**Hand-over after the visit to the sportswear printer**

The customer prints polyester jersey on rolls, then cuts shirts by hand along the printed outlines. The cloth stretches, so fixed cutting files miss the print. They need a laser fabric cutting machine with a camera that finds each outline and cuts along it. We expect to sell 120 a year.

**Cutting**
- Single-ply cloth up to 1,800 mm wide, straight off the roll. It enters at the rear, and pieces are taken off at the front.
- A field 1,800 mm wide and at least 1,100 mm long, photographed and cut without moving the cloth.
- Two different pieces cut at the same time, each at 400 mm/s, with 3 m/s² out of corners.
- Cut within 1 mm of the printed line.
- Next length in place within 10 s. Up to 20 kg spread over the bed.

**Room**
- At most 2,900 mm wide, 2,100 mm front to back and 2,800 mm high, without hoses, the mains plug or opened covers.
- At most 1,000 kg, rolled into place and then levelled.
- Cloth surface 750 to 950 mm above the floor, for standing work.

**Surroundings and connections**
- Indoors, with lint and sticky smoke. Smoke must be drawn off over the whole field and kept away from the electrics.
- The customer's blowers take 125 mm hoses. The chiller, compressed air (1 bar, 6 mm hose), roll feeder and computer (USB and RJ45) stand apart.
- Single-phase 220 V from a 16 A IEC 60309 socket; 1.5 kW without blowers and chiller.

**Safety**
- Covers over mains and high voltage open only with a tool.
- A stop button near each corner.
- No firing without cooling water.

**Design reasoning**

**What the brief comes down to**

The cloth must lie still for its picture and for the cut, then move on. Cutting forces are nil, so acceleration sizes the axes. A gantry with its head is estimated at 18 kg; at 3 m/s² it needs 18 × 3 = 54 N plus friction. The other hard points are seeing 1,800 mm from under a 2,800 mm ceiling, and keeping lint and smoke out of the works.

**Decisions**

1. **A mesh conveyor is the bed.** A fixed table would need someone to pull each length across. A stainless mesh carries the cloth and lets smoke through. Its top lies at 828.5 mm, on nine steel slats 225 mm apart.

2. **Two gantries, one head each.** Two heads on one gantry share their lengthwise motion, so they can't cut different pieces. One head doing the work of two needs 800 mm/s. On the same curves that takes four times the acceleration: 18 × 12 = 216 N, more than the 200 N that the drive below is rated for. So two gantries share one pair of rails, with their heads facing each other. Each travels 1,200 mm, and together the nozzles cover 1,292 mm. Rubber buffers meet when the beams' middles are 240 mm apart.

3. **Fixed belts along the bed.** With motors on the frame, each gantry would need its own moving belt on each side, four in all. Instead one HTD 5M belt lies still on each side, and both gantries pull themselves along it. The belt runs under two rollers and about 200 degrees round a 20-tooth pulley between them, so some 11 teeth engage.

4. **One motor squares a gantry.** Two motors would have to stay in step. One motor turns both pulleys through a 12 mm cross shaft.
   - Motor: 1.2 N m × 3 / 0.0159 m = 226 N. I count on 200 N after losses, against 54 N plus friction.
   - Speed: 720 rpm / 3 × 100 mm a turn = 400 mm/s.
   - Twist: the far pulley takes 27 N × 15.9 mm = 430 N mm. Over 2,230 mm of shaft (J = 2,036 mm⁴) it lags by 0.1 mm.
   - Each end rides on one size 15 guide block with wipers.

5. **The same motor across the bed.** It lies along the beam and drives the head's belt through a 3:1 right-angle gearbox. The head weighs about 1 kg, so 200 N is far more than it needs; the gain is one type of motor, one type of driver and 33.3 mm per motor turn on both axes.

6. **An extruded beam.** The 6063 section is 40 × 45 mm and hollow, with a straight face for the rail and room inside for the belt tensioner. About 10 kg spread over 2,150 mm between guides gives 5 × 98 × 2,150³ / (384 × 70,000 × 208,500) = 0.9 mm of sag; the head adds 0.14 mm in the middle. The nozzle stands 6.5 mm over the cloth, so it clears, but focus is set for a height between middle and ends.

7. **Tubes stand still; mirrors carry the light.** A 130 W tube weighs 5.2 kg and needs water, too much to add to a gantry. Both 1,650 mm tubes lie across the rear in a box whose underside is at 1,240 mm, so the rear gantry and the cloth pass beneath. Four mirrors lead each beam down a side pod, along the gantry and into the head. Each holder sits on three fine screws, drawn down by two springs.

8. **A short nozzle mouth.** The lens focuses at 50.8 mm. A 15 mm beam is still 15 × 8.15 / 50.8 = 2.4 mm wide where the 2.5 mm mouth begins, so the mouth is only 1.65 mm long. That leaves about 0.05 mm a side, so the beam must be centred with care. The lens barrel slides 20 mm for focus and is held by a thumb screw.

9. **One camera on a portal.** The lens is about 1,500 mm above the cloth. With 18 mm focal length, a point 900 mm to the side lands 18 × 900 / 1,504 = 10.8 mm off centre. The portal stands 50 mm forward of the bed's middle, so the rear edge of a centred 1,100 mm field lands 7.2 mm off. The sensor must therefore measure at least 21.6 × 14.4 mm. At 24 megapixels, a pixel covers about 0.3 mm. Four LED panels light the bed, and both gantries park for the picture.

10. **A worm drive for the cloth.** The motor gives 4 N m × 15 × 0.6 = 36 N m, or 772 N at the sprockets' 46.6 mm radius. Mesh, chains and load weigh 57 kg; at friction 0.3 they need 167 N, which leaves the rest for suction. At the 70 N m peak, the 18 mm C45 stub shaft sees 117 MPa on its 14.5 mm core under the keyway; normalised C45 yields in shear at about 175 MPa. The Oldham coupling is rated at 80 N m. Sealed bearing units run at 31 rpm.

11. **Smoke has its own duct.** It falls into the suction box, leaves sideways into a welded smoke box on each side, and runs to the rear in a 125 mm pipe. A hatch on each box opens for lint. The electrical bay, low in the right of the base, has its own roof and walls, and filters behind its two door vents hold back the lint. Its units give off about 100 W (estimated); even with the filters clogged, 1.5 m² of sheet sheds this at 100 / (1.5 × 5) = 13 K above the room.

**Making 120 a year**

- **Frame, pods, portal:** sawn S235 tube and laser-cut, folded DC01 sheet, welded and powder coated. This volume doesn't repay press tools. Long rows of screws get slots or wide holes, because their pitch scatters and welded frames stray.
- **Rails' seats:** the Y profiles stand on shimmed feet and shift 1.25 mm either way, so the welded base needs no machining.
- **Gantry plates, head, mirror holders:** milled 6061, anodised. Bearing seats and dowel holes need the accuracy.
- **Beams and Y profiles:** sawn from extrusion, then drilled and tapped. Each beam's inner dowels sit in slots, free 1 mm either way along the beam.
- **Lens barrel and nozzle:** turned 6061.
- **Tube saddles:** milled acetal with silicone liners.
- **Bought:** motors, reducers, guides, belts, mesh, bearings, optics, tubes, supplies and controller.

**Leads and hoses**

A cable chain on each deck takes motor, switch and air lines to its gantry. Only the air hose goes on to the head. Each laser supply hangs in the pod at its tube's anode end, which keeps the high-voltage lead short. Water passes both tubes in series, then a flow switch that permits firing through two relays.

**Order of assembly**

1. Weld and coat the base; fit feet, castors, electrical bay and breaker.
2. Lower in the conveyor; lace and tension the mesh.
3. Fit decks; shim the Y profiles level and set them parallel; fit the lower mirrors.
4. Build the gantries, with their heads and mirrors, on their blocks, thread the Y belts and jack them tight.
5. Lower the pods and hang their upper mirrors; fit cross beam, tube box and tubes.
6. Raise the portal with lights and camera.
7. Wire, plumb, align the beams; close bellies, caps and doors.

In service, a key reaches the mesh tensioners through holes in the chain guards, and the front belt jacks behind the pod caps.

**Check against the brief**

| Target | Verdict |
|---|---|
| Field 1,800 × 1,100 mm | Met: 1,800 × 1,292 mm reach, and the required field in the picture if the sensor has the size in decision 9 and the housing leaves the view clear. With a sensor near the minimum size, the camera misses the last strip at the rear, beyond the required 1,100 mm |
| Two pieces at once, 400 mm/s, 3 m/s² | Motion met by calculation, with the nozzles always at least 92 mm apart lengthwise; a clean cut at that speed is to be tested. The outermost 92 mm at front and rear is reached by one head only |
| Within 1 mm of the print | To be tested; pixel size, shaft twist and cloth stretch add up |
| Next length in 10 s | Met by calculation with the suction off: 1,100 / 150 = 7.3 s plus ramps. With it on, the drive's spare 772 − 167 = 605 N allows 605 / 0.3 = 2,017 N of suction, or about 780 Pa over 1.8 × 1.44 m². The blowers' pull on a covered bed is to be measured; if it is higher, they must be throttled while the cloth moves |
| 20 kg on the bed | About 22 N per slat; the sag of the suction box, which spans 2,000 mm under them, is to be measured |
| 2,900 × 2,100 × 2,800 mm | Met without the housing, whose size is still open: 2,604 over the stop buttons, 1,900 to the duct spigots, about 2,490 over the camera leads |
| 1,000 kg, rolled and levelled | Without the housing, estimated at 800 kg, perhaps 50 kg more with ducts and guards; to be weighed. Castors and levelling feet fitted; each castor carries some 210 kg, but on an uneven floor three carry everything, up to 1,000 / 3 = 333 kg each, so they are rated for 350 kg |
| Cloth 1,800 mm wide, rear to front | Met: 1,870 mm clear between the chain guards |
| Cloth at 750 to 950 mm | Met: about 830 mm |
| Smoke drawn off everywhere, away from electrics | Missed at the laser supplies: ducts are separate from the electrics, but stray smoke can reach the supplies through the pods' open inner sides. Each supply needs a closed box, which can also shroud its terminals; its cooling is to be worked out. Suction is provided over the whole field, flow to be tested: with the slats 225 mm apart, the plate that carries the chain starts outside the field (4 × 225 = 900 mm), while at 220 mm it would cover the outer 18 mm on each side |
| Given connections | Met: a spigot for 125 mm hose and an air valve for 6 mm hose on each side, a water union and the flow switch for the chiller, USB and RJ45 sockets for the computer |
| 220 V, 16 A, 1.5 kW | Socket met. Power to be measured: at striking voltage each tube would take 28 kV × 26 mA = 728 W, so both, with four 40 W lamp panels, would reach 1,616 W, over the limit, with drives and controls still to add. Each laser supply is therefore set to at most 16 mA: 2 × 28 × 16 + 160 = 1,056 W, which leaves 444 W for drives, controls and losses. The cut at that current is to be tested |
| Covers need a tool | Missed at the laser supplies: a hand can reach up into the pods through the gantries' openings, so the supplies' terminals still need shrouds. Met for the covers: screws hold the side and pod doors, caps, bellies and tube box lid. The end doors open by hand, but the mains lead that runs behind them to the left laser supply is sheathed. The lamps lie in open-topped trays, so their mains joints have screwed covers of their own |
| Stop near each corner | Met: four, in series |
| No firing without water | Met in normal running: the flow switch works two relays. One acts through the controller, where a single fault could defeat it, so the other blocks the laser supplies directly. A flow switch that sticks closed would still defeat both, so it is to be tried every week with the chiller off |

**A danger I don't accept**

The bed is open, and the beam runs uncovered along the gantries. The machine needs a housing that stops the laser's light, with door switches that cut lasers and drives; its cloth openings, size and weight are to be worked out, and so is a clear view of the bed for the camera and lamps. Until then the site needs screening and eye protection.

**Weak spots**

- The feed has no encoder, so the camera must find the print afresh after every move.
- The beam's sag uses up part of the focus tolerance. With focus set midway, the middle and the ends are each about 0.5 mm off, which widens the light by 15 × 0.5 / 50.8 = 0.15 mm. This stays open until the cut is tried at both places; if it is poor there, the beam must be made deeper.

The model below doesn't yet contain the housing or the laser supplies' closed boxes. Please don't release it before it has both.

design.py (build123d, millimetres) builds the pieces and their assembly, and ends with product, the parts list, where each made piece names the folder of its shop programs. Its other words: bodies: what moves as one, the first standing still; joins: how the copies of a body hold; joints: a tree, each at 0 in the pose drawn; stops: copies that meet at the end of a range; couples: gears, screws, belts and cables; cables: drawn only; order: each copy with the way it comes from, and how far; show: about six seconds of the product at work; carries: the load of its use; yearly: how many are made in a year; spec: the ratings, loads, sizes and flows of such a product; drives: what moves each axis; tools: tool points with their payload. Part 1 of 6:

FILE: design.py
"""Camera laser fabric cutter: two CO2 heads on two gantries over a mesh conveyor, 1800 wide.

The origin lies on the floor under the middle of the bed. Pieces of a pod count from its inner face and
the deck's top, those of a gantry from the middle of the beam's underside.
"""
import math

from build123d import *


# Sheet gauges and screw holes
DOOR_T, SKIN_T, SHELL_T, BRACKET_T, PLATE_T, PAD_T = 1.2, 1.5, 2, 3, 4, 6
DECK_T, PORTAL_T, SUPPORT_T, SIDE_BEAM_WALL = 6, 8, 5, 5
LONG_FOLD_R = 2.5  # inner radius of long folds in thin sheet; all others have one thickness
LEAD_IN, EDGE_BREAK = 0.5, 0.3  # cut sheet edges are tumbled, or brushed to this break before folding
CLEAR = {3: 3.4, 4: 4.5, 5: 5.5, 6: 6.6, 8: 9, 10: 11}
ROW_SLOT_L = 6.5  # M4 slots in long rows of screws
ACCESS_D, CLINCH_D, STRIKE_D = 10, 8.7, 7.5
LOCK_WASHERS = {4: (4.3, 8, 0.5), 5: (5.3, 10, 0.6), 6: (6.4, 11, 0.7), 8: (8.4, 15, 0.8)}  # DIN 6798 A: bore, outside, thickness
WASHER_T = 0.8  # ISO 7089 M4
HEAVY_WASHERS = {4: (4.3, 12, 1.6), 5: (5.3, 15, 2)}  # DIN 7349

# Base
INNER = 1000  # half the clear width between the legs and between the pods
BASE_HALF = 750
LEG, RAIL, SILL_H, TUBE_WALL = 80, 40, 80, 3
BASE_Z, TOP_RAIL_Z, SIDE_BEAM_Z, SIDE_BEAM_H = 110, 550, 650, 60
SILL_TOP = BASE_Z + SILL_H
LEG_X, LEG_Y = INNER + LEG / 2, BASE_HALF - LEG / 2
SIDE_SPAN = 2 * (BASE_HALF - LEG)
MULLION_X = 480
FOOT_PLATE_T, CASTOR_PLATE_T = 10, 8
FLOOR_Z = BASE_Z + CASTOR_PLATE_T
CASTOR = (-160, -90)  # from the leg's middle
CASTOR_BOLTS = [(x, y) for x in (-40, 40) for y in (-30, 30)]
MAINS_INLET, PLUG_AT, FLOOR_EARTH = (930, 480), (930, 900, 25), (900, 420)

# Doors: width and height of the opening, and the latches' distance from its middle
DOORS = {"Outer door": (500, 360, 150), "Middle door": (920, 360, 300),
         "Side door": (650, 460, 200), "Pod door": (600, 484, 150), "Narrow pod door": (360, 484, 100)}  # sides
END_DOORS = [("Outer door", -750), ("Middle door", 0), ("Outer door", 750)]
SIDE_DOORS = [("Side door", -345), ("Side door", 345)]
POD_DOORS = [("Pod door", -520), ("Narrow pod door", 0), ("Pod door", 520)]
DOOR_DEPTH, DOOR_GAP, DOOR_LIFT, PEG_IN, PEG_EDGE, LATCH_DROP = 20, 2, 3.5, 12, 60, 35
VENT_RINGS = (14, 26, 40)
FILTER_T, FILTER_SCREWS = 10, [(x, y) for x in (-41.25, 41.25) for y in (-41.25, 41.25)]  # on the vent's fan holes
DOOR_STOP_IN, DOOR_STOP_DROP, DOOR_STOP_LAP, DOOR_LOCK, DOOR_POST_L = 22, 26, 10, 60, 20
POD_STOP_DROP = DOOR_STOP_DROP - DOOR_STOP_LAP

# Pods
POD_W, POD_HALF, POD_H, DECK_TOP = 275, 880, 566, 834
WALL_Y = POD_HALF - SHELL_T
RIB_Y = WALL_Y - PLATE_T
ROOF = POD_H - SHELL_T
POD_ROOM = POD_W - SHELL_T
WINDOW_H, STRINGER_H = 261, 20
STRINGER_TOP = WINDOW_H + RAIL + STRINGER_H
POD_RAIL_W = 20
POD_RAIL_U = POD_ROOM - POD_RAIL_W / 2
BELLY = [(LEG, -162), (186, -162), (POD_W, -76), (POD_W, -DECK_T)]
CHIN = [(0, -DECK_T), (0, SIDE_BEAM_Z - DECK_TOP), (LEG, SIDE_BEAM_Z - DECK_TOP), *BELLY]
CHIN_SEAM = -146  # the screwed cover ends here, and leaves the side beam's welded end bare
CHIN_COVER = [(0, -DECK_T), (0, CHIN_SEAM), (LEG, CHIN_SEAM), *BELLY]
CHIN_SCREWS = [(10, -139), (88, -139), (88, -25)]
MID_RIB_Y, TAB, BELLY_SCREW, BELLY_GAP = 300, 20, (110, -40), 2
TAB_Y = (MID_RIB_Y + (PLATE_T + TAB) / 2, RIB_Y - TAB / 2)
BELLY_ROWS = [s * y for y in TAB_Y for s in (-1, 1)]
BREAKER_AT = (138, -99)
BREAKER_NOSE = (36, 45)  # DIN 43880, two modules
BREAKER_EARTH, BREAKER_WAYS, BREAKER_BACK = 27, (45, -45), 58
HAT_W, HAT_H, HAT_SCREWS = 35, 7.5, [(-12.5, 0), (12.5, 0)]  # EN 60715 TH 35-7.5
BREAKER_SCREWS = [(x, z) for x in (-39, 39) for z in (-49, 49)]
SPIGOT_AT, SPIGOT_EARS, DUCT_D, DUCT_RIM = (150, -88), [(-86, 0), (86, 0)], 125, 135
SMOKE_HALF, SMOKE_TOP, SMOKE_NECK, SMOKE_KNEE, SMOKE_LOW, SMOKE_U = 258, -21, -86, -122, -156, (83, 184, 219)  # smoke box
HATCH_Z, HATCH_SCREWS = -68, [(y, z) for y in (-160, 160) for z in (-28, 28)]
DECK_SCREWS = [(28, y) for y in (-700, -350, 0, 350, 700)]
SILL_SCREWS, SILL_HOLE = (-850, -200, 200, 850), 5.8  # M5, ISO 273 coarse
POD_FOOT = (68, WALL_Y - 15)
CROSS_BEAM_Y, CROSS_BEAM_W, CROSS_BEAM_H = -650, 60, 100
CROSS_WAY, WAY_D = (CROSS_BEAM_Y, POD_H - CROSS_BEAM_H / 2), 44  # the left supply's control leads run in the cross beam
CROSS_FLANGE, CROSS_SCREWS = 100, [(y, z) for y in (-40, 40) for z in (-38, 38)]
STOP_AT, REAR_STOP_AT, PANEL_HOLE = (-850, 400), (75, 330), 22.5  # stop buttons
DATA_SOCKETS = {"Camera socket": (846, 346), "Network socket": (846, 290)}  # to the computer
VALVE_AT = (73, 128)
WEB_EARTHS = [(y, 360) for y in (160, 130, 100)]
POD_WAY, CHAIN_WAY = (64, 26, (172, 858)), (30, 50, (196, -335))  # cable slots in the deck
SUPPLY_U, SUPPLY_AT = 34, (370, 420)  # laser supply
CAP_Z, CAP_GAP, CAP_DEPTH, CAP_H = 825, 2, 88, 575
CAP = [(0, CAP_H), (-62, CAP_H), (-CAP_DEPTH, CAP_H - 50), (-CAP_DEPTH, 50), (-55, 0), (0, 0)]
CAP_LOCK, CAP_EARTH, HINGE_PIN = (110, -14), (-11, 250), 18
CAP_STAY, WALL_STAY, CAP_SWING = (-25, 509), (200, 500), 110  # a wire stops the cap short of the conveyor
HINGE_Z = (925, 1290)
DISPLAY_RECESS = (204, 158, 15, 416)  # width, height, depth, middle over the cap's underside
METER_RECESS = (184, 158, 40, 167)
DISPLAY_UP, METER_X, METER_UP, KNOB_UP = -9, 40.5, 22, -45

# Conveyor: 288 links of ISO 606 08B-1 chain on 23 teeth
ROLL_Y, ROLL_Z, LOW_Y, LOW_Z = 812, 780, -790, 648
SHAFTS = [(-ROLL_Y, 0), (LOW_Y, LOW_Z - ROLL_Z), (ROLL_Y, 0)]
ROLL_D, ROLL_WALL, ROLL_HALF, SHAFT_D = 89, 3, 945, 25
MESH_T, CHAIN_X, CHAIN_W, CHAIN_PITCH, SPROCKET_TEETH, SPROCKET_TIP = 4, 971, 16, 12.7, 23, 49.5
MESH_TOP = ROLL_Z + ROLL_D / 2 + MESH_T
KEY_X, KEY_L, KEY_W, KEY_DEPTH = 960, 22, 8, 4  # DIN 6885 A 8 x 7
SHAFT_END, FEED_COUPLING_X = 1042, 1076.5
OLDHAM_D, OLDHAM_HALF, OLDHAM_DISC, OLDHAM_TENON, SHAFT_GAP = 55, 35, 10, 12, 6
SIDE_Z = SIDE_BEAM_Z + SIDE_BEAM_H
SIDE_H = DECK_TOP - DECK_T - SIDE_Z
SIDE_SCREWS, SIDE_HOLE = [(62, y) for y in (-700, -340, 340, 700)], 9  # the holes take up what the welded base strays
FLANGE_BOLTS, FLANGE_TILT = 99, 25  # ISO 3228 oval flange
FLANGE_EARS = [(s * FLANGE_BOLTS / 2 * math.cos(math.radians(FLANGE_TILT)), s * FLANGE_BOLTS / 2 * math.sin(math.radians(FLANGE_TILT))) for s in (-1, 1)]
RISER_U, RISERS = 28, range(400, 601, 40)  # cable holes in the side beams
BEAM_RISERS = {-1: [*RISERS], 1: [*RISERS[:5], *(-y for y in RISERS[:4])]}
BOX_HALF, BOX_Z, BOX_H = 720, 740, 78  # suction box
BOX_SCREWS = [(y, 40) for y in (-680, -320, 320, 680)]
SUCTION_PORT = (500, 54)
SLATS, SLAT_Z, RETURN_SLATS = range(-900, 901, 225), 785, (-720, 0, 720)
TAKE_UP_T, TAKE_UP_SLIDE, TAKE_UP_SCREW_L = 15, 60, 45
TAKE_UP_SCREWS = [(y, z) for y in (-62, 62) for z in (15, 47)]
REDUCER_X, REDUCER_W, REDUCER_L, WORM_DROP = 1151, 78, 100, 40  # NMRV040
STUB_D, STUB_KEY, STUB_KEYS = 18, (25, 6, 3.5), (21.5, REDUCER_X - FEED_COUPLING_X)  # DIN 6885 A 6 x 6: length, width, depth
SPROCKET_KEYS, DRIVE_KEYS = (-KEY_X, KEY_X), (20.5 - FEED_COUPLING_X, -KEY_X, KEY_X)
REDUCER_SCREWS = [(y, z) for y in (-26.5, 26.5) for z in (-26.5, 26.5)]  # on a circle of 75
TORQUE_SCREWS = (-38, 38)
GUARD_IN, GUARD_HALF = 65, 815
PRESS_Y, PRESS_D, PRESS_RING_D, PRESS_PITCH = 790, 12, 30, 175
GUARD_U, PRESS_SCREWS, PRESS_BLOCK_H = 8, (-14, 14), 43
PRESS_GROOVE, PRESS_GROOVE_DEPTH, PRESS_REST = PRESS_D + 0.3, 15, (16, 36)
PRESS_GROOVES = [(0, -PRESS_D), (-PRESS_REST[0], PRESS_REST[1]), PRESS_REST]  # where each begins; all run out at the top
CLOTH_T, CLOTH_HALF = 1, 815

# Y axis: size 15 profile rails, HTD 5M belts 15 wide on 20 teeth, HTD 3M reduction
PROFILE_U, PROFILE_W, PROFILE_H, PROFILE_HALF = 75, 120, 40, 826
PROFILE_STOPS, PROFILE_STOP_H = (-800, -130, 540), 41
PROFILE_FEET, PROFILE_BOLT, PROFILE_HOLE = (*PROFILE_STOPS, 800), 21.5, 7.5  # the holes let each guide shift 1.25 either way
FOOT_L, FOOT_T, SHIM_T = 50, 5, 1
VOID_W, VOID_H, VOID_DROP = 26, 24, 23  # the profile's outer hollows, and their middle under its top
PROFILE_TOP = SHIM_T + FOOT_T + PROFILE_H
GUIDE_H, BLOCK_L, RAIL_PITCH = 24, 56, 60
BLOCK_SCREWS = [(a, b) for a in (-13, 13) for b in (-13, 13)]
Y_PARK, Y_TRAVEL, X_HALF, BUFFER = 720, 1200, 900, 15
X_OVERRUN = 15  # from the cutting field's edge to each stop
Y_RAIL_HALF, X_RAIL_HALF = Y_PARK + BLOCK_L / 2, X_HALF + X_OVERRUN + BLOCK_L / 2
STOP_D, STOP_H, STOP_OFF = 20, 12, 12  # the end stops meet one leg of a guide block
Y_STOPS = [(-STOP_OFF, s * (Y_RAIL_HALF + STOP_D / 2)) for s in (-1, 1)]
X_STOPS = [(s * (X_RAIL_HALF + STOP_D / 2), STOP_OFF) for s in (-1, 1)]
Y_RAIL_SCREWS = range(-Y_PARK, Y_PARK + 1, 3 * RAIL_PITCH)  # every third hole
X_RAIL_SCREWS = range(-X_HALF, X_HALF + 1, 3 * RAIL_PITCH)
BELT_W, BELT_OUT = 15, 40
BELT_T, TOOTH_H = 1.7, 2.1  # ISO 13050 H5M: back and teeth. On pulleys only the back is drawn
BELT_H = BELT_T + TOOTH_H
GROOVE_W = 2.9  # pinches a tooth of 3.05
PULLEY_TEETH, PULLEY_D, BELT_PITCH, REDUCTION = 20, 30.7, 5, 3
PINION_D, WHEEL_D = 18.3, 56.5
GRIP_TEETH, TONGUE_L, TONGUE_PLAY = 7, 40, 0.2  # the Y belt's anchors
GRIP_L = GRIP_TEETH * BELT_PITCH
GRIP_GROOVES = [((k + 0.5) * BELT_PITCH, GROOVE_W, TOOTH_H) for k in range(GRIP_TEETH)]  # place, width, depth
GRIP_SCREWS = [(x, y) for x in (-9.5, 9.5) for y in (10, 25)]
JACK_GAP, JACK_DROP, JACK_L, LOCK_IN = 8, 5, 30, 15  # each anchor is jacked 6 to 16 off the profile's end
Y_SWITCH = (-41, 700)
SWITCH_LEAD = (PROFILE_U + Y_SWITCH[0], 660)
RAIL_X = INNER + PROFILE_U
BELT_X = RAIL_X + BELT_OUT

# Gantry
GANTRY_Y, HEAD_X = 385, (410, -105)
END_T, END_BACK, END_FRONT, END_IN = 10, -28, 105, 1020
BEAM_Z = DECK_TOP + PROFILE_TOP + GUIDE_H + END_T
BEAM_W, BEAM_H, BEAM_HALF = 40, 45, 1135
BEAM_VOID = (-16, 13, 5, 39)
BEAM_SCREWS, BEAM_DOWELS = [(1100, 6), (1123, 6)], [(1030, -6), (1112, -6)]
DOWEL_D, DOWEL_L, DOWEL_TIGHT, DOWEL_FREE = 5, 14, 4.98, 5.02  # reamed: pressed into the end plate, sliding in the beam
INNER_DOWELS, OUTER_DOWELS = ([(-x, y), (x, y)] for x, y in BEAM_DOWELS)
DOWEL_FLOAT = 1  # each inner dowel stands in a slot, so far free either way along the beam
CHEEK_T, CHEEK_BACK, CHEEK_FRONT, CHEEK_LOW, CHEEK_SCREWS = 10, -108, 43, -22, (-8, 32)
ROD_Y, ROD_Z, ROD_D, COUPLING_X, HANGER_X = -66, 54, 12, 1030, 70
END_HANGER_X = 1094  # each Y pulley runs between this bearing and the cheek's
HANGER_SCREWS, FLAT_L, FLAT_DEPTH = (14, 26), 8, 0.5
BEARING_D, BEARING_W = 28, 8
BEARING_SEAT = BEARING_D - 0.02  # 6001, N7
ROLLER_D, ROLLER_W, ROLLER_OFF, ROLLER_GAP = 40, 18, 26, 0.7  # the gap lies over the belt's whole height
ROLLER_Z = -END_T - GUIDE_H + BELT_H + ROLLER_GAP + ROLLER_D / 2
REDUCTION_X, REDUCTION_SPAN, REDUCTION_ANGLE, MOTOR_SHIFT = 1156, 72.5, 41, 2.5  # the motor shifts either way in slots
Y_MOTOR = (ROD_Y + REDUCTION_SPAN * math.cos(math.radians(REDUCTION_ANGLE)), ROD_Z + REDUCTION_SPAN * math.sin(math.radians(REDUCTION_ANGLE)))
BELT_GUARD, BELT_GUARD_AT, SPACER_L, SPACERS = (124, 70), 27, 30, [(25, -25), (25, 25)]  # along and across the belt
MOTOR_SQUARE = [(a, b) for a in (-23.57, 23.57) for b in (-23.57, 23.57)]  # NEMA 23
X_BELT_Z, X_PULLEY, X_IDLER = 55.5, 1165, -1020
GEAR_PLATE_Z, GEAR_CUBE, GEAR_PLATE_SCREWS = 66, 58, (-36, 36)
GEAR_SCREWS = [(x, y) for x in (-18, 18) for y in (-23, 23)]
TENSION = (-8, 31)  # the X belt's tension screw
TRAY_HALF, TRAY_W, TRAY_Z, TRAY_SCREW_Y = 930, 36, -14, -6
TRAY_SCREWS = (-880, -520, -160, 160, 520, 880)
TRAY_ARCHES, TRAY_ARCH, TRAY_SLOT = [s * (210 + 162 * k) for k in range(5) for s in (-1, 1)], (50, 9), (55, 4, 125)
TRAY_ARCH_Z = TRAY_Z + 8  # the arches stand clear of the fold
X_CHAIN_Y = -BEAM_W / 2 - TRAY_W / 2
Y_CHAIN_X, Y_CHAIN_R, Y_CHAIN_START, Y_CHAIN_END, CHAIN_LIFT = 1196, 55, -270, 13, 13  # it trails toward the gantry's home
CHAIN_BRACKET_Z = DECK_TOP + 2 * (CHAIN_LIFT + Y_CHAIN_R) - BEAM_Z
CHAIN_BRACKET_SCREWS = [(21, 44), (37, 44)]
BEAM_WAY, HOSE_WAY, SWITCH_WAY = (-7, 13), (-38, 22), (26, BEAM_H / 2)  # holes in the cheeks
ANCHOR_SCREWS = [(0, -10), (0, -21)]
X_SWITCH = -1045
SWITCH_SCREWS = [(-11, -5.25), (-11, 5.25)]
Y_FLAG, X_FLAG, FLAG_SCREWS = (41, 14), -124, (-6, 6)  # steel flags pass 2 over the switches, 12 before the stops

# Head and optics
X_RAIL_Z = BEAM_H / 2
CARRIAGE_Y, CARRIAGE_T, CARRIAGE_TOP = BEAM_W / 2 + GUIDE_H, 8, 126
HEAD_W = 44
HEAD_Y = CARRIAGE_Y + CARRIAGE_T + HEAD_W / 2
HEAD_SCREWS = [(x, z) for x in (-17, 17) for z in (X_RAIL_Z, 56)]
CLAMP_SCREWS = [(-30, 68), (30, 68)]
JAW_GROOVES = [(k * BELT_PITCH, GROOVE_W, TOOTH_H) for k in range(-4, 5)]  # for nine HTD 5M teeth: place, width, depth
PACKING_T = 1.5
ARM_SCREWS = (-9, 9)
LIGHT_X, LIGHT_Z = 1220, 96  # the laser beam's line in the pods, and its height over the gantry's datum
MIRROR_SCREWS = [(-17, -6), (17, -6)]  # their springs pull inside the adjusters' triangle
MIRROR_ADJUSTERS = [(16, -16), (-16, -16), (16, 16)]  # the first is the pivot; a turn of another tilts the mirror 0.9 degree
MIRROR_D, MIRROR_T, HOLDER_T, HOLDER_LIP = 25, 3, 8, 0.8
HOLDER_W = HEAD_W - 2  # narrower than the head, so that it tilts clear of the carriage plate
HOLDER_BACK = HOLDER_T - HOLDER_LIP
MIRROR_OFF = 3  # from the mirror's face to its support
ADJUSTER_D, ADJUSTER_L, ADJUSTER_PITCH, RING_THREAD, RING_PITCH = 4, 16, 0.5, 26, 1
PIVOT_D, PIVOT_SINK = 2.5, 0.5
SPRING_WIRE, SPRING_D, SPRING_COILS, SPRING_FREE, SPRING_L = 0.6, 5, 7, 13, 9  # 8.6 N each
LIGHT_SLOT, LIGHT_BORE = (40, 19), 18  # 15 clear for the beam at 45 degrees
BRACKET_FEET, STAND_FEET = [(-9, -23), (9, -23)], [(-12, -54), (12, -54)]
STAND_KNEE, HANGER_W = -31, 46  # the pods' mirror supports
BARREL_Z, BARREL_D, BARREL_L, WAIST = -48, 25, 88, (58, 83)
THUMB_Z = 28.5  # the barrel bears in its bore above and below this screw at every focus
NOZZLE_L, NOZZLE_THREAD, SPIGOT_L, LENS_THREAD_L, LENS_SEAT = 30, 22, 8, 12, 16
AIR_PORT_Z, G18 = -7, (9.73, 0.907)

# Tube box
TUBE_BOX_Y, TUBE_BOX_W, TUBE_BOX_Z, TUBE_BOX_H = 745, 270, 1240, 160
TUBE_Y, TUBE_Z, TUBE_D, TUBE_L, TUBE_MOUTH = {1: 818, -1: 718}, 1320, 80, 1650, 950
SADDLES, SADDLE_W, SADDLE_T, SADDLE_BOLT, SADDLE_FOOT = (-300, 550), 114, 20, 50, 30
TUBE_BOX_SCREWS = [(y, z) for y in (-110, 45) for z in (25, 130)]
TUBE_BOX_WAY, TUBE_BOX_EARTH = (-95, 70), (-940, -45)
FLOW_WAY, FLOW_WAY_D = (80, 125), 6.6  # for the flow switch's lead alone
NIPPLE_IN, PIN_IN = 25, 55  # water nipples and electrodes, from the tube's ends
LID_SCREWS = (-900, -300, 300, 900)
WATER_X, WATER_Z = (-800, -925), 40  # feed and return
DRAINS = [(-700, 112), (700, 112)]  # a leak runs out far under the anodes and the cable ways

# Portal
PORTAL_Y = -50
LEG_DEPTH, POST_W, POST_DEPTH = 520, 120, 260
KNEE, NECK, POST_TOP = 265, 528, 900
PORTAL_SCREWS = [(x, y) for x in (65, 220) for y in (-210, 210)]
POST_SCREWS = [(POST_W / 2, y) for y in (-80, 80)]
ROCKERS, ROCKER_Z = (183, 229), 70
TOP_Z, TOP_H, TOP_SEAT, TOP_CHAMFER = 2280, 103, 20, 42
TOP_HALF = INNER + POST_W
TOP_LID_SCREWS = [(x, y) for x in (-1000, -340, 340, 1000) for y in (-119, 119)]
LAMP_X, LAMP, LAMP_H, LAMP_UP, LAMP_WINDOW = 570, 606, 50, 13, 552
LAMP_BOLTS, LAMP_BOLT_Z, TOP_EARTH, ROOF_WAY = (-286, 286), 34, (930, 70), 150
HOOD_W, HOOD_D, HOOD_H, CAMERA_Z = 184, 110, 90, 50
HOOD_HOLES, HOOD_HOLE_Z = range(-24, 25, 12), 24

# Electrical bay. Units: width, height, depth, places on the plate
BAY_X, BAY_Z, BAY_H, BAY_T = 820, 130, 460, 4
BAY_SCREW_X, BAY_SCREW_Z, BAY_HALF = 30, (160, 570), LEG_Y - PAD_T
BAY_SHIM = 2  # between each flange of the plate and its welded pads
UNITS = {"Controller": (130, 190, 36, [(-580, 230)]),
         "Stepper driver": (36, 118, 76, [(a, 230) for a in range(-440, -199, 60)]),
         "Supply 24 V": (98, 160, 38, [(60, 230)]),
         "Supply 48 V": (115, 215, 50, [(200, 230)]),
         "Fuse block": (56, 60, 48, [(300, 230)]),
         "Contactor": (56, 80, 86, [(360, 230)]),
         "Mains filter": (56, 90, 40, [(460, 230)]),
         "Terminal strip": (130, 50, 42, [(580, 230)])}
LASER_SUPPLY = (230, 160, 90)
BAY_WAY, BAY_ROOF_SCREWS = (420, 340), (-600, 0, 600)
DUCTS, DUCT_SCREWS, DUCT_SLOT_L = (45, 415), (-600, 0, 600), 12
BOARD_AT, BOARD_W, BOARD_H, BOARD_T, BOARD_UP = (-90, 230), 100, 70, 1.6, 6
BOARD_HOLES = [(x, y) for x in (-45, 45) for y in (-30, 30)]

X, Y, Z = Vector(1, 0, 0), Vector(0, 1, 0), Vector(0, 0, 1)
BOTH = (-1, 1)
CUT = Mode.SUBTRACT
S235, DC01, ALU, PROFILE, SHAFT_STEEL = "mild steel S235", "steel DC01", "aluminium 6061-T6", "aluminium 6063-T6", "hardened shaft steel"
WHITE, RED, BLACK, ANODISED = "#e4e5e1 paint", "#c4262c paint", "black paint", "#1c1c1e anodised aluminium"
PIECES = {}


def made(name, material, finish, **more):
    """Enters a piece that the shop makes in the parts list."""
    PIECES[name] = {"folder": name.lower().replace(" ", "_").replace("-", "_"), "material": material, "finish": finish, **more}
    return lambda function: function


def bought(name, what, material, finish, grams=None, **more):
    """Enters a bought piece in the parts list."""
    PIECES[name] = {"bought": what, "material": material, "finish": finish, **({"grams": grams} if grams else {}), **more}
    return lambda function: function


def thread(d, start, end, male=False, pitch=None):
    return {"male": male, "d": d, "pitch": pitch or {3: 0.5, 4: 0.7, 5: 0.8, 6: 1, 8: 1.25, 16: 2}[d], "from": list(start), "to": list(end)}


# Features. Across x a point is (y, z), across y it is (x, z), across z it is (x, y).

def across(axis, at):
    return {"x": Plane.YZ.offset(at), "y": Plane.XZ.offset(-at), "z": Plane.XY.offset(at)}[axis]


def prism(sketch, axis, start, end, mode=Mode.ADD):
    """Extrudes a sketch along an axis."""
    extrude(across(axis, start) * sketch, amount=end - start, dir={"x": X, "y": Y, "z": Z}[axis], mode=mode)


def polygon(points, radius=0):
    with BuildSketch() as sketch:
        with BuildLine():
            Polyline(*points, close=True)
        make_face()
        if radius:
            fillet(sketch.vertices(), radius)
    return sketch.sketch


def circles(d, spots=((0, 0),)):
    with BuildSketch() as sketch:
        with Locations(*spots):
            Circle(d / 2)
    return sketch.sketch


def rectangles(w, h, spots=((0, 0),), radius=0):
    with BuildSketch() as sketch:
        with Locations(*spots):
            RectangleRounded(w, h, radius) if radius else Rectangle(w, h)
    return sketch.sketch


def slots(length, width, spots=((0, 0),), angle=0):
    with BuildSketch() as sketch:
        with Locations(*spots):
            SlotOverall(length, width, rotation=angle)
    return sketch.sketch


def arches(width, rise, spots):
    with BuildSketch() as sketch:
        for x, y in spots:
            with BuildLine():
                ThreePointArc((x + width / 2, y), (x, y + rise), (x - width / 2, y))
                Line((x - width / 2, y), (x + width / 2, y))
            make_face()
    return sketch.sketch


def hexagon(flats):
    with BuildSketch() as sketch:
        RegularPolygon(flats / 2, 6, major_radius=False)
    return sketch.sketch


def toothed(d, teeth, gap_d, gap_r):
    """A wheel with round tooth gaps."""
    with BuildSketch() as sketch:
        Circle(d / 2)
        with PolarLocations(gap_r, teeth):
            Circle(gap_d / 2, mode=CUT)
    return sketch.sketch


def box_section(w, h, wall=TUBE_WALL):
    with BuildSketch() as sketch:
        RectangleRounded(w, h, 1.5 * wall)
        RectangleRounded(w - 2 * wall, h - 2 * wall, 0.5 * wall, mode=CUT)
    return sketch.sketch


def bent(points, t, radius=None):
    """The section of a folded sheet: one face runs through the points, the metal lies to their left."""
    radius = radius or t
    line = [Vector(p) for p in points]
    ways = [(b - a).normalized() for a, b in zip(line, line[1:])]
    left = [Z.cross(way) for way in ways]
    other = [p + (a + b) * (t / (1 + a.dot(b))) for p, a, b in zip(line, [left[0], *left], [*left, left[-1]])]
    with BuildSketch() as sketch:
        with BuildLine():
            Polyline(*line, *other[::-1], close=True)
        make_face()
        for k in range(1, len(line) - 1):
            inside, outside = (other[k], line[k]) if ways[k - 1].cross(ways[k]).Z > 0 else (line[k], other[k])
            fillet(sketch.vertices().sort_by_distance(inside)[0], radius)
            fillet(sketch.vertices().sort_by_distance(outside)[0], radius + t)
    return sketch.sketch


def band(wheels, t):
    """An endless band of thickness t round wheels (a, b, radius), listed anticlockwise."""
    pairs = list(zip(wheels, [*wheels[1:], wheels[0]]))
    leaves = [math.atan2(q[1] - p[1], q[0] - p[0]) - math.acos((p[2] - q[2]) / math.dist(p[:2], q[:2])) for p, q in pairs]
    with BuildSketch() as sketch:
        for out, mode in ((t, Mode.ADD), (0, CUT)):
            def rim(wheel, angle):
                return wheel[0] + (wheel[2] + out) * math.cos(angle), wheel[1] + (wheel[2] + out) * math.sin(angle)
            with BuildLine():
                for k, (p, q) in enumerate(pairs):
                    wrap = (leaves[k] - leaves[k - 1]) % math.tau
                    ThreePointArc(rim(p, leaves[k - 1]), rim(p, leaves[k] - wrap / 2), rim(p, leaves[k]))
                    Line(rim(p, leaves[k]), rim(q, leaves[k]))
            make_face(mode=mode)
    return sketch.sketch


def block(x0, x1, y0, y1, z0, z1, mode=Mode.ADD):
    with Locations(((x0 + x1) / 2, (y0 + y1) / 2, (z0 + z1) / 2)):
        Box(abs(x1 - x0), abs(y1 - y0), abs(z1 - z0), mode=mode)


def boss(d, axis, start, end, spots=((0, 0),)):
    prism(circles(d, spots), axis, start, end)


def holes(d, axis, start, end, spots=((0, 0),)):
    prism(circles(d, spots), axis, start, end, CUT)


def turned(points, mode=Mode.ADD):
    """Revolves (diameter, z) points about z."""
    revolve(Plane.XZ * polygon([(d / 2, z) for d, z in points]), Axis.Z, mode=mode)


def dowel_holes(d, mouth, depth, spots):
    """Reamed along z, with a lead-in."""
    lead = math.copysign(LEAD_IN, depth)
    section = polygon([(0, 0), (d / 2 + LEAD_IN, 0), (d / 2, lead), (d / 2, depth), (0, depth)])
    for x, y in spots:
        revolve(Pos(x, y, mouth) * (Plane.XZ * section), Axis((x, y, 0), Z), mode=CUT)


def dowel_slots(width, depth, spots):
    """Along x, milled up from z = 0, with a lead-in."""
    length = width + 2 * DOWEL_FLOAT
    prism(slots(length, width, spots), "z", 0, depth, CUT)
    extrude(slots(length + 2 * LEAD_IN, width + 2 * LEAD_IN, spots), amount=LEAD_IN, taper=45, mode=CUT)


def round_bar(d, start, end):
    """A shaft along x with a lead-in at each end."""
    r = d / 2
    revolve(polygon([(start, 0), (end, 0), (end, r - LEAD_IN), (end - LEAD_IN, r), (start + LEAD_IN, r), (start, r - LEAD_IN)]), Axis.X)


def shifted(spots, a, b):
    return [(p + a, q + b) for p, q in spots]


def polar(radius, angle):
    return radius * math.cos(math.radians(angle)), radius * math.sin(math.radians(angle))


def on(point, z_way, x_way=None):
    """The place whose z axis points along z_way."""
    return Plane(origin=point, x_dir=x_way or (Y if abs(Vector(z_way).X) > 0.9 else X), z_dir=z_way).location


def door_spots(doors):
    """Where the pegs and where the latch bolts of a row of doors lie along it."""
    pegs = [at + s * (DOORS[door][0] / 2 - PEG_EDGE) for door, at in doors for s in BOTH]
    return pegs, [at + s * DOORS[door][2] for door, at in doors for s in BOTH]


# Standard fasteners

SCREW_KINDS = {"Cap screw": "ISO4762", "Button screw": "ISO7380", "Hexagon bolt": "ISO4017", "Set screw": "ISO4026"}
FLATS = {4: 7, 6: 10, 8: 13, 10: 16, 16: 24}


def make_screw(kind, d, length):
    with BuildPart() as screw:
        turned([(0, 0), (d, 0), (d, 0.12 * d - length), (0.76 * d, -length), (0, -length)])
        if kind == "Cap screw":
            head, key = {3: (5.5, 2.5), 4: (7, 3), 5: (8.5, 4), 6: (10, 5), 8: (13, 6), 10: (16, 8)}[d]
            boss(head, "z", 0, d)
            prism(hexagon(key), "z", 0.45 * d, d, CUT)
        elif kind == "Button screw":
            head, high, key = {4: (7.6, 2.2, 2.5), 5: (9.5, 2.75, 3), 6: (10.5, 3.3, 4)}[d]
            turned([(0, 0), (head, 0), (head, 0.15 * high), (0.9 * head, 0.4 * high), (0.45 * head, high), (0, high)])
            prism(hexagon(key), "z", 0.4 * high, high, CUT)
        elif kind == "Hexagon bolt":
            prism(hexagon(FLATS[d]), "z", 0, {6: 4, 8: 5.3}[d])
        else:
            prism(hexagon(d / 2), "z", -2, 0, CUT)
    return screw.part


def make_nut(d):
    with BuildPart() as nut:
        prism(hexagon(FLATS[d]), "z", 0, {4: 3.2, 6: 5.2, 8: 6.8, 10: 8.4, 16: 14.8}[d])
        holes(d, "z", 0, d)
    return nut.part


@bought("Tapping screw", "TAPPING 4.2x9.5", "steel", "zinc steel")
def make_tapping_screw():
    with BuildPart() as screw:
        turned([(0, -9.5), (0.8, -9.5), (4.2, -6.1), (4.2, 0), (8, 0), (8, 2), (5.2, 3.5), (0, 3.5)])
        for w, h in ((4, 1), (1, 4)):
            prism(rectangles(w, h), "z", 1.6, 3.5, CUT)
    return screw.part


def ring(bore, outside, width):
    with BuildPart() as part:
        boss(outside, "z", 0, width)
        holes(bore, "z", 0, width)
    return part.part


def make_washer(d):
    return ring(d + 0.3, 2 * d + 1, WASHER_T)


def make_heavy_washer(d):
    return ring(*HEAVY_WASHERS[d])


def make_lock_washer(d):
    """Its teeth bite through the paint: it locks its screw and carries the earth across the joint."""
    bore, outside, thick = LOCK_WASHERS[d]
    with BuildPart() as washer:
        prism(toothed(outside, 11, outside / 8, 0.48 * outside), "z", 0, thick)
        holes(bore, "z", 0, thick)
    return washer.part


@bought("Clinch nut", "CLINCH M6", "steel", "zinc steel")
def make_clinch_nut():
    with BuildPart() as nut:
        turned([(6, -0.9), (CLINCH_D, -0.9), (CLINCH_D, 0), (11, 0), (11, 4), (6, 4)])
    return nut.part


def tapped_pad(w, h, d, middle=(0, 0)):
    """Welded to a thin wall, it gives a screw one diameter of thread"""
    with BuildPart() as pad:
        prism(rectangles(w, h, [middle]), "z", 0, d)
        holes(d, "z", 0, d)
    return pad.part


# Base frame

@made("Leg", S235, WHITE)
def make_leg():
    with BuildPart() as leg:
        prism(box_section(LEG, LEG), "z", 0, SIDE_BEAM_Z - BASE_Z)
    return leg.part


@made("Foot plate", S235, WHITE)
def make_foot_plate():
    with BuildPart() as plate:
        prism(rectangles(LEG, LEG, radius=4), "z", 0, FOOT_PLATE_T)
        holes(16, "z", 0, FOOT_PLATE_T)
    return plate.part


@made("End sill", S235, WHITE)
def make_end_sill():
    with BuildPart() as sill:
        prism(box_section(RAIL, SILL_H), "x", -INNER, INNER)
        holes(3, "z", 0, SILL_H, [(x, PEG_IN - RAIL / 2) for x in door_spots(END_DOORS)[0]])
        holes(CLEAR[6], "y", 0, RAIL, [(s * (BAY_X + BAY_SCREW_X), BAY_SCREW_Z[0] - BASE_Z - SILL_H / 2) for s in BOTH])
    return sill.part


@made("Side sill", S235, WHITE)
def make_side_sill():
    with BuildPart() as sill:
        prism(box_section(RAIL, SILL_H), "y", -SIDE_SPAN / 2, SIDE_SPAN / 2)
        holes(3, "z", 0, SILL_H, [(RAIL / 2 - PEG_IN, y) for y in door_spots(SIDE_DOORS)[0]])
    return sill.part


@made("Top rail", S235, WHITE)
def make_top_rail():
    with BuildPart() as rail:
        prism(box_section(RAIL, RAIL), "x", -INNER, INNER)
        holes(STRIKE_D, "z", -RAIL, 0, [(x, PEG_IN - RAIL / 2) for x in door_spots(END_DOORS)[1]])
        holes(CLEAR[6], "y", 0, RAIL, [(s * (BAY_X + BAY_SCREW_X), 0) for s in BOTH])
    return rail.part


def mullion(top):
    with BuildPart() as post:
        prism(box_section(RAIL, RAIL), "z", 0, top - SILL_TOP)
        holes(3.4, "y", 0, RAIL, [(0, 30)])  # vent for welding
    return post.part


@made("End mullion", S235, WHITE)
def make_end_mullion():
    return mullion(TOP_RAIL_Z)


@made("Side mullion", S235, WHITE)
def make_side_mullion():
    return mullion(SIDE_BEAM_Z)


def side_beam(side):
    with BuildPart() as beam:
        prism(box_section(LEG, SIDE_BEAM_H, SIDE_BEAM_WALL), "y", -RIB_Y, RIB_Y)
        holes(5, "z", 0, SIDE_BEAM_H, shifted(SIDE_SCREWS, -LEG / 2, 0))
        holes(STRIKE_D, "z", -SIDE_BEAM_H, 0, [(LEG / 2 - PEG_IN, y) for y in door_spots(SIDE_DOORS)[1]])
        holes(25, "z", -SIDE_BEAM_H, SIDE_BEAM_H, [(RISER_U - LEG / 2, y) for y in BEAM_RISERS[side]])
        holes(5, "x", -LEG, 0, shifted(TAKE_UP_SCREWS, LOW_Y, LOW_Z - SIDE_BEAM_Z - SIDE_BEAM_H / 2))
        if side < 0:
            holes(5, "z", 0, SIDE_BEAM_H, [(SIDE_SCREWS[0][0] - LEG / 2, y - ROLL_Y) for y in TORQUE_SCREWS])
            mirror(about=Plane.XZ, mode=Mode.REPLACE)
        else:
            holes(5, "x", -LEG, 0, [(y, 0) for y in BAY_ROOF_SCREWS])
    return beam.part


@made("Right side beam", S235, WHITE)
def make_right_side_beam():
    return side_beam(1)


@made("Left side beam", S235, WHITE)
def make_left_side_beam():
    return side_beam(-1)


@made("Castor plate", S235, WHITE)
def make_castor_plate():
    edge = -LEG / 2
    with BuildPart() as plate:
        prism(polygon([(edge, 0), (-230, 0), (-230, -150), (0, -150), (0, edge), (edge, edge)], 3), "z", 0, CASTOR_PLATE_T)
        holes(8, "z", 0, CASTOR_PLATE_T, shifted(CASTOR_BOLTS, *CASTOR))
    return plate.part


@made("Floor", DC01, WHITE)
def make_floor():
    with BuildPart() as floor:
        prism(rectangles(2 * LEG_X, 2 * LEG_Y), "z", 0, SHELL_T)
        prism(rectangles(LEG + 2, LEG + 2, [(a * LEG_X, b * LEG_Y) for a in BOTH for b in BOTH]), "z", 0, SHELL_T, CUT)
        holes(20.5, "z", 0, SHELL_T, [MAINS_INLET])
        holes(CLEAR[4], "z", 0, SHELL_T, [FLOOR_EARTH])
        holes(12, "z", 0, SHELL_T, [(a * x, b * y) for x, y in shifted(CASTOR_BOLTS, LEG_X + CASTOR[0], LEG_Y + CASTOR[1]) for a in BOTH for b in BOTH])
    return floor.part


@made("Bay pad", S235, WHITE)
def make_bay_pad():
    return tapped_pad(30, 28, 6)


def chin(outline, t, screw_d, breaker=False, spigot=0):
    with BuildPart() as plate:
        prism(polygon(outline, 1), "y", -t / 2, t / 2)
        holes(screw_d, "y", -t, t, CHIN_SCREWS)
        if breaker:
            prism(rectangles(60, 72, [BREAKER_AT], 2), "y", -t, t, CUT)
            holes(CLEAR[4], "y", -t, t, shifted(BREAKER_SCREWS, *BREAKER_AT))
        if spigot:
            holes(spigot, "y", -t, t, [SPIGOT_AT])
            holes(screw_d, "y", -t, t, shifted(SPIGOT_EARS, *SPIGOT_AT))
    return plate.part


@made("Front rib", S235, WHITE)
def make_front_rib():
    return chin(CHIN, PLATE_T, 4, breaker=True)


@made("Rear rib", S235, WHITE)
def make_rear_rib():
    return chin(CHIN, PLATE_T, 4, spigot=DUCT_D + 1)


@made("Plain chin", DC01, WHITE)
def make_plain_chin():
    return chin(CHIN_COVER, SHELL_T, CLEAR[4])


@made("Breaker chin", DC01, WHITE)
def make_breaker_chin():
    return chin(CHIN_COVER, SHELL_T, CLEAR[4], breaker=True)


@made("Rear chin", DC01, WHITE)
def make_rear_chin():
    return chin(CHIN_COVER, SHELL_T, CLEAR[4], spigot=DUCT_RIM + 1)


@made("Middle rib", S235, WHITE)
def make_middle_rib():
    (u0, low), (u1, _), (u2, knee), (_, top) = BELLY
    with BuildPart() as rib:
        prism(polygon([(u0, low + SKIN_T), (u1 - 2, low + SKIN_T), (u2 - SKIN_T, knee + 2), (u2 - SKIN_T, top), (u0, top)]), "y", -PLATE_T / 2, PLATE_T / 2)
        holes(DUCT_D + 5, "y", -PLATE_T, PLATE_T, [SPIGOT_AT])
    return rib.part


@made("Belly tab", S235, WHITE)
def make_belly_tab():
    """Welded to its rib from the inside only, so that the belly lies flat."""
    return tapped_pad(TAB, TAB, 4)


@made("Belly", DC01, WHITE)
def make_belly():
    """Covers the leads, feed drive, bearings and breaker; the smoke passes in its own box and pipe. Eight screws take it off"""
    with BuildPart() as belly:
        prism(bent(BELLY, SKIN_T, LONG_FOLD_R), "y", BELLY_GAP - RIB_Y, RIB_Y - BELLY_GAP)
        holes(CLEAR[5], "z", BELLY[0][1], BELLY[0][1] + SKIN_T, [(BELLY_SCREW[0], y) for y in BELLY_ROWS])
        holes(CLEAR[5], "x", POD_W - SKIN_T, POD_W, [(y, BELLY_SCREW[1]) for y in BELLY_ROWS])
    return belly.part


@bought("Levelling foot", "levelling foot M16 x 120, 100 across", "steel", "chrome", 620, threads=[thread(16, (0, 0, 150), (0, 0, 48), True)])
def make_levelling_foot():
    with BuildPart() as foot:
        turned([(0, 10), (100, 10), (100, 15), (84, 24), (54, 31), (26, 34), (16, 34), (16, 150), (0, 150)])
        prism(hexagon(22), "z", 34, 46)
    return foot.part


@bought("Foot pad", "levelling foot M16 x 120, 100 across", "rubber", "#e8892b rubber")
def make_foot_pad():
    with BuildPart() as pad:
        turned([(0, 0), (98, 0), (102, 3), (102, 10), (0, 10)])
    return pad.part


@bought("Castor", "swivel castor 75 x 40, plate 100 x 85, rated 350 kg", "steel", "zinc steel", 1000)
def make_castor():
    with BuildPart() as fork:
        prism(rectangles(100, 85, radius=8), "z", -5, 0)
        holes(CLEAR[8], "z", -5, 0, CASTOR_BOLTS)
        boss(60, "z", -20, -5)
        prism(polygon([(24, -20), (-28, -20), (-42, -70), (-34, -78), (-22, -76)]), "y", -26, 26)
        block(-60, 40, -21, 21, -90, -24, CUT)
        for s in BOTH:
            boss(16, "y", s * 20, s * 21, [(-30, -67)])
        boss(10, "y", -29, 29, [(-30, -67)])
    return fork.part


@bought("Castor wheel", "swivel castor 75 x 40, plate 100 x 85, rated 350 kg", "PA6", "#c9bd62 plastic", 220)
def make_castor_wheel():
    with BuildPart() as wheel:
        turned([(10, -20), (26, -20), (30, -13), (54, -13), (58, -20), (69, -20), (75, -15), (75, 15), (69, 20), (58, 20), (54, 13), (30, 13), (26, 20), (10, 20)])
    return wheel.part


# Doors: lift-out pans that stand over two screw heads, shut against a magnet and are bolted by two latches

def pan(w, h, depth, t):
    """A sheet with four edges folded up; its outer face lies on z = 0."""
    for axis, a, b in (("y", w / 2, h / 2), ("x", h / 2, w / 2)):
        prism(bent([(-a, depth), (-a, 0), (a, 0), (a, depth)], t), axis, 2 * t - b, b - 2 * t)


def vent():
    """Three rings of four slots, and the screw holes of a 92 mm fan."""
    with BuildSketch() as sketch:
        Circle(4.5)
        for radius in VENT_RINGS:
            half = 45 - math.degrees(5.5 / radius)
            for angle in range(0, 360, 90):
                SlotArc(Edge.make_circle(radius, start_angle=angle - half, end_angle=angle + half), 5)
        with GridLocations(82.5, 82.5, 2, 2):
            Circle(CLEAR[4] / 2)
    return sketch.sketch


def door(name, vented=True, screw_drop=0):
    width, height, latch = DOORS[name]
    h = height - DOOR_LIFT
    with BuildPart() as leaf:
        pan(width - 2 * DOOR_GAP, h, DOOR_DEPTH, DOOR_T)
        prism(rectangles(24, 42, [(s * latch, height - LATCH_DROP - h / 2) for s in BOTH]), "z", 0, DOOR_T, CUT)
        holes(6.2, "y", -h, 0, [(x, PEG_IN) for x in door_spots([(name, 0)])[0]])
        holes(8.6, "y", 0, h, [(s * latch, PEG_IN) for s in BOTH])
        if vented:
            prism(vent(), "z", 0, DOOR_T, CUT)
        if screw_drop:
            holes(CLEAR[5], "z", 0, DOOR_T, [(DOOR_LOCK, height - screw_drop - h / 2)])
    return leaf.part


@made("Outer door", DC01, RED)
def make_outer_door():
    return door("Outer door")


@made("Middle door", DC01, RED)
def make_middle_door():
    return door("Middle door")


@made("Side door", DC01, RED)
def make_side_door():
    """A screw holds it too, so that the electrical bay opens only with a tool"""
    return door("Side door", screw_drop=DOOR_STOP_DROP)


@made("Pod door", DC01, RED)
def make_pod_door():
    """A screw holds it too, so that beam and laser supply are laid open only with a tool"""
    return door("Pod door", vented=False, screw_drop=POD_STOP_DROP)


@made("Narrow pod door", DC01, RED)
def make_narrow_pod_door():
    return door("Narrow pod door", vented=False, screw_drop=POD_STOP_DROP)


@bought("Vent filter", "fan filter 92, frame with mat", "PA6", "black plastic", 25)
def make_vent_filter():
    """Keeps lint out of the electrical bay"""
    with BuildPart() as part:
        prism(rectangles(95, 95, radius=4), "z", 0, FILTER_T)
        holes(CLEAR[4], "z", 0, FILTER_T, FILTER_SCREWS)
    return part.part


@bought("Latch", "snap-in slide latch 25 x 43", "PA6", "black plastic", 18)
def make_latch():
    with BuildPart() as latch:
        prism(rectangles(25, 43, radius=2), "z", -2, 0)
        prism(rectangles(23.8, 41.8), "z", 0, DOOR_T)
        prism(rectangles(28, 46), "z", DOOR_T, 18)
        prism(rectangles(20.6, 32, [(0, -3.5)], 2), "z", -2, 16.5, CUT)
        holes(8, "y", 0, 23, [(0, PEG_IN)])
    return latch.part


@bought("Latch bolt", "snap-in slide latch 25 x 43", "steel", "zinc steel")
def make_latch_bolt():
    with BuildPart() as bolt:
        turned([(0, -24), (8, -24), (8, 0), (6, 0), (6, 4), (4, 6), (0, 6)])
    return bolt.part


@made("Door stop", S235, WHITE)
def make_door_stop():
    return tapped_pad(30, DOOR_STOP_DROP + 10, 4, (0, DOOR_STOP_DROP / 2 - 5))


DOOR_STUD = thread(4, (0, 0, 0), (0, 0, -6), True)


@bought("Door magnet", "deep pot magnet 16 x 20 with a plastic cap and M4 stud, 20 N", "steel", "zinc steel", threads=[DOOR_STUD])
def make_door_magnet():
    """Stops its door flush, and keeps it standing while the latches are open"""
    with BuildPart() as magnet:
        boss(16, "z", 0, DOOR_STOP_IN - DOOR_T)
        boss(4, "z", -6, 0)
    return magnet.part


@bought("Door post", "hexagon spacer M4 x 20, male and female", "steel", "zinc steel", threads=[DOOR_STUD, thread(4, (0, 0, DOOR_POST_L), (0, 0, 10))])
def make_door_post():
    with BuildPart() as post:
        prism(hexagon(8), "z", 0, DOOR_POST_L)
        boss(4, "z", -6, 0)
        holes(4, "z", 10, DOOR_POST_L)
    return post.part

# Conveyor

@made("Conveyor side", S235, BLACK)
def make_conveyor_side():
    axis = ROLL_Z - SIDE_Z
    with BuildPart() as side:
        prism(bent([(45, SIDE_H), (0, SIDE_H), (0, 0), (78, 0)], PLATE_T), "y", 2 - RIB_Y, RIB_Y - 2)
        holes(32, "x", 0, PLATE_T, [(s * ROLL_Y, axis) for s in BOTH])
        holes(CLEAR[10], "x", 0, PLATE_T, [(s * ROLL_Y + y, axis + z) for s in BOTH for y, z in FLANGE_EARS])
        holes(CLEAR[6], "x", 0, PLATE_T, shifted(BOX_SCREWS, 0, BOX_Z - SIDE_Z))
        prism(slots(*SUCTION_PORT, [(0, BOX_Z + BOX_H / 2 - SIDE_Z)]), "x", 0, PLATE_T, CUT)
        holes(SIDE_HOLE, "z", 0, PLATE_T, [*SIDE_SCREWS, *((SIDE_SCREWS[0][0], ROLL_Y + y) for y in TORQUE_SCREWS)])
        holes(22, "z", 0, PLATE_T, [(RISER_U, s * y) for y in RISERS for s in BOTH])
        holes(CLINCH_D, "z", SIDE_H - PLATE_T, SIDE_H, DECK_SCREWS)
        holes(6.6, "z", SIDE_H - PLATE_T, SIDE_H, [SWITCH_LEAD])
    return side.part


@made("Suction box", DC01, BLACK)
def make_suction_box():
    with BuildPart() as box:
        prism(bent([(-BOX_HALF, BOX_H), (-BOX_HALF, 0), (BOX_HALF, 0), (BOX_HALF, BOX_H)], SHELL_T), "x", -INNER, INNER)
        prism(rectangles(PLATE_T + 0.2, BOX_H, [(x, SLAT_Z - BOX_Z + BOX_H / 2) for x in SLATS]), "y", -BOX_HALF, BOX_HALF, CUT)
    return box.part


@made("Suction box end", S235, BLACK)
def make_suction_box_end():
    with BuildPart() as end:
        prism(rectangles(2 * (BOX_HALF - SHELL_T), BOX_H - SHELL_T, [(0, (BOX_H + SHELL_T) / 2)], 3), "x", -PAD_T, 0)
        prism(slots(*SUCTION_PORT, [(0, BOX_H / 2)]), "x", -PAD_T, 0, CUT)
        holes(6, "x", -PAD_T, 0, BOX_SCREWS)
    return end.part


@made("Chain runner", DC01, BLACK)
def make_chain_runner():
    """Carries the chain's upper run and shuts the suction box beside the cutting field"""
    with BuildPart() as runner:
        block(SLATS[-1] + PLATE_T / 2, INNER, -BOX_HALF, BOX_HALF, 0, SHELL_T)
    return runner.part


@made("Bed slat", S235, BLACK)
def make_bed_slat():
    """Its top edge is masked when coated: mesh and beam meet bare steel"""
    half, top = BOX_HALF + 30, ROLL_Z + ROLL_D / 2 - SLAT_Z
    with BuildPart() as slat:
        prism(polygon([(-half, 0), (half, 0), (half, top - 6), (half - 25, top), (25 - half, top), (-half, top - 6)], 3), "x", -PLATE_T / 2, PLATE_T / 2)
        for s in BOTH:
            block(-PLATE_T / 2, PLATE_T / 2, s * 300, s * 360, BOX_Z + SHELL_T - SLAT_Z, 0)
    return slat.part


@made("Return slat", S235, WHITE)
def make_return_slat():
    """Spans the top rails and carries the mesh's return run clear of the bay's roof, even with the take-up right down"""
    inner, outer, front, rear = BASE_HALF - RAIL, BASE_HALF - 5, 8, 130
    outline = [(10 - outer, 0), (4 - inner, 0), (4 - inner, front - 40), (inner - 20, rear - 42), (inner + 5, 0), (outer, 0), (outer, rear - 5),
               (inner + 10, rear), (-inner - 5, front), (10 - outer, 5)]
    with BuildPart() as slat:
        prism(polygon(outline, 2), "x", -PLATE_T / 2, PLATE_T / 2)
    return slat.part


@made("Sprocket guard", DC01, BLACK)
def make_sprocket_guard():
    """Shuts in a rear sprocket and the nip under it, where the cloth is threaded"""
    back = RIB_Y - 2
    with BuildPart() as guard:
        prism(bent([(700, -126), (back, -112), (back, SHELL_T), (GUARD_HALF + 2, SHELL_T)], SHELL_T), "x", -GUARD_IN / 2, GUARD_IN / 2)
    return guard.part


def conveyor_shaft(left, right, keys):
    """Bright bar h9, which set-screw bearings take at 31 rpm"""
    with BuildPart() as shaft:
        round_bar(SHAFT_D, -left, right)
        prism(slots(KEY_L, KEY_W, [(x, 0) for x in keys]), "z", SHAFT_D / 2 - KEY_DEPTH, SHAFT_D, CUT)
    return shaft.part


@made("Drive shaft", S235, "steel")
def make_drive_shaft():
    return conveyor_shaft(FEED_COUPLING_X - SHAFT_GAP, SHAFT_END, DRIVE_KEYS)


@made("Rear shaft", S235, "steel")
def make_rear_shaft():
    return conveyor_shaft(SHAFT_END, SHAFT_END, SPROCKET_KEYS)


@made("Take-up shaft", S235, "steel")
def make_take_up_shaft():
    return conveyor_shaft(INNER - 2, INNER - 2, SPROCKET_KEYS)


@made("Roller", S235, RED)
def make_roller():
    with BuildPart() as roller:
        boss(ROLL_D, "x", -ROLL_HALF, ROLL_HALF)
        holes(ROLL_D - 2 * ROLL_WALL, "x", -ROLL_HALF, ROLL_HALF)
    return roller.part


@made("Roller disc", S235, RED)
def make_roller_disc():
    with BuildPart() as disc:
        boss(ROLL_D - 2 * ROLL_WALL - 0.2, "z", -PAD_T, 0)
        holes(SHAFT_D + 0.2, "z", -PAD_T, 0)
        holes(7, "z", -PAD_T, 0, [(30, 0)])  # vent for welding
    return disc.part


@bought("Key", "parallel key DIN 6885 A 8 x 7 x 22", "steel", "steel")
def make_key():
    with BuildPart() as key:
        prism(slots(KEY_L, KEY_W), "z", 0, 7)
    return key.part


@bought("Stub key", "parallel key DIN 6885 A 6 x 6 x 25", "steel", "steel")
def make_stub_key():
    with BuildPart() as key:
        prism(slots(*STUB_KEY[:2]), "z", 0, 6)
    return key.part


def keyed_bore(start, end, d=SHAFT_D):
    half, over = {SHAFT_D: (KEY_W / 2, 3.3), STUB_D: (STUB_KEY[1] / 2, 2.8)}[d]
    holes(d, "x", start, end)
    block(start, end, -half, half, 0, d / 2 + over, CUT)


@made("Feed stub", "steel C45", "steel")
def make_feed_stub():
    """Its origin lies in the coupling's middle"""
    length, width, depth = STUB_KEY
    with BuildPart() as shaft:
        round_bar(STUB_D, SHAFT_GAP, STUB_KEYS[1] + REDUCER_W / 2)
        prism(slots(length, width, [(x, 0) for x in STUB_KEYS]), "z", STUB_D / 2 - depth, STUB_D, CUT)
    return shaft.part


OLDHAM = "Oldham coupling 55 x 70, keyed clamp hubs 25 and 18, 80 N m, takes 1 mm and 1 degree"


def oldham_hub(bore, side):
    """Its tenon lies along y on the roller's side (-1) and along z on the reducer's."""
    face, back, screw = side * OLDHAM_DISC / 2, side * OLDHAM_HALF, [(side * 25, -20)]
    with BuildPart() as hub:
        boss(OLDHAM_D, "x", side * 1.5, back - 2 * side)
        prism(Rot(0, 0, 45 + 45 * side) * rectangles(OLDHAM_D, OLDHAM_D, [(0, s * (OLDHAM_D + OLDHAM_TENON) / 2) for s in BOTH]), "x", 0, face, CUT)
        boss(34, "x", face, back)
        keyed_bore(0, back, bore)
        block(side * 15, back, -OLDHAM_D, 0, -0.6, 0.6, CUT)
        holes(10.5, "z", 7, OLDHAM_D, screw)
        boss(6, "z", -7, 7, screw)
        boss(10, "z", 7, 13, screw)
    return hub.part


@bought("Feed coupling", OLDHAM, "steel", "blackened steel")
def make_feed_coupling():
    return oldham_hub(SHAFT_D, -1)


@bought("Stub hub", OLDHAM, "steel", "blackened steel")
def make_stub_hub():
    return oldham_hub(STUB_D, 1)


@bought("Oldham disc", OLDHAM, "phosphor bronze", "brass")
def make_oldham_disc():
    """Slides on both tenons, so that the reducer needn't stand true to the roller"""
    half, slot = OLDHAM_DISC / 2, OLDHAM_TENON + 0.04
    with BuildPart() as disc:
        boss(OLDHAM_D, "x", -half, half)
        prism(rectangles(2 * OLDHAM_D, slot), "x", -half, -1.2, CUT)
        prism(rectangles(slot, 2 * OLDHAM_D), "x", 1.2, half, CUT)
    return disc.part


@bought("Sprocket", "sprocket 08B-1, 23 teeth, bore 25 with keyway on a tooth's centre line", "steel C45", "steel",
        threads=[thread(6, (-13, 0, 23), (-13, 0, 15.8))])
def make_sprocket():
    """Its keyway lies under a tooth, so that the teeth of a pair, set hub to hub on one shaft, stand in line"""
    with BuildPart() as sprocket:
        prism(Rot(0, 0, -90) * toothed(2 * SPROCKET_TIP, SPROCKET_TEETH, 9.6, 47.2), "x", -3.6, 3.6)
        boss(46, "x", -23, 0)
        keyed_bore(-23, 4)
        holes(6, "z", 0, 23, [(-13, 0)])
    return sprocket.part


def windows(radius, pitch, width, x0, x1):
    """Cuts windows at an even pitch round the conveyor's loop."""
    path = band([(y, z, radius - 1) for y, z in SHAFTS], 1).face().outer_wire()
    count = round(path.length / pitch)
    stations = [(path @ (k / count), path % (k / count)) for k in range(count)]
    with Locations([on(((x0 + x1) / 2, at.X, at.Y), (0, way.X, way.Y), X) for at, way in stations]):
        Box(x1 - x0, 8, width, mode=CUT)


@bought("Mesh belt", "chain-edge wire mesh conveyor belt 1926 wide", "stainless steel 304", "#38393b paint", 32000)
def make_mesh_belt():
    half = CHAIN_X - CHAIN_W / 2
    with BuildPart() as belt:
        prism(band([(y, z, ROLL_D / 2) for y, z in SHAFTS], MESH_T), "x", -half, half)
        windows(ROLL_D / 2 + MESH_T / 2, 2 * CHAIN_PITCH, 9, 10 - half, half - 10)
    return belt.part
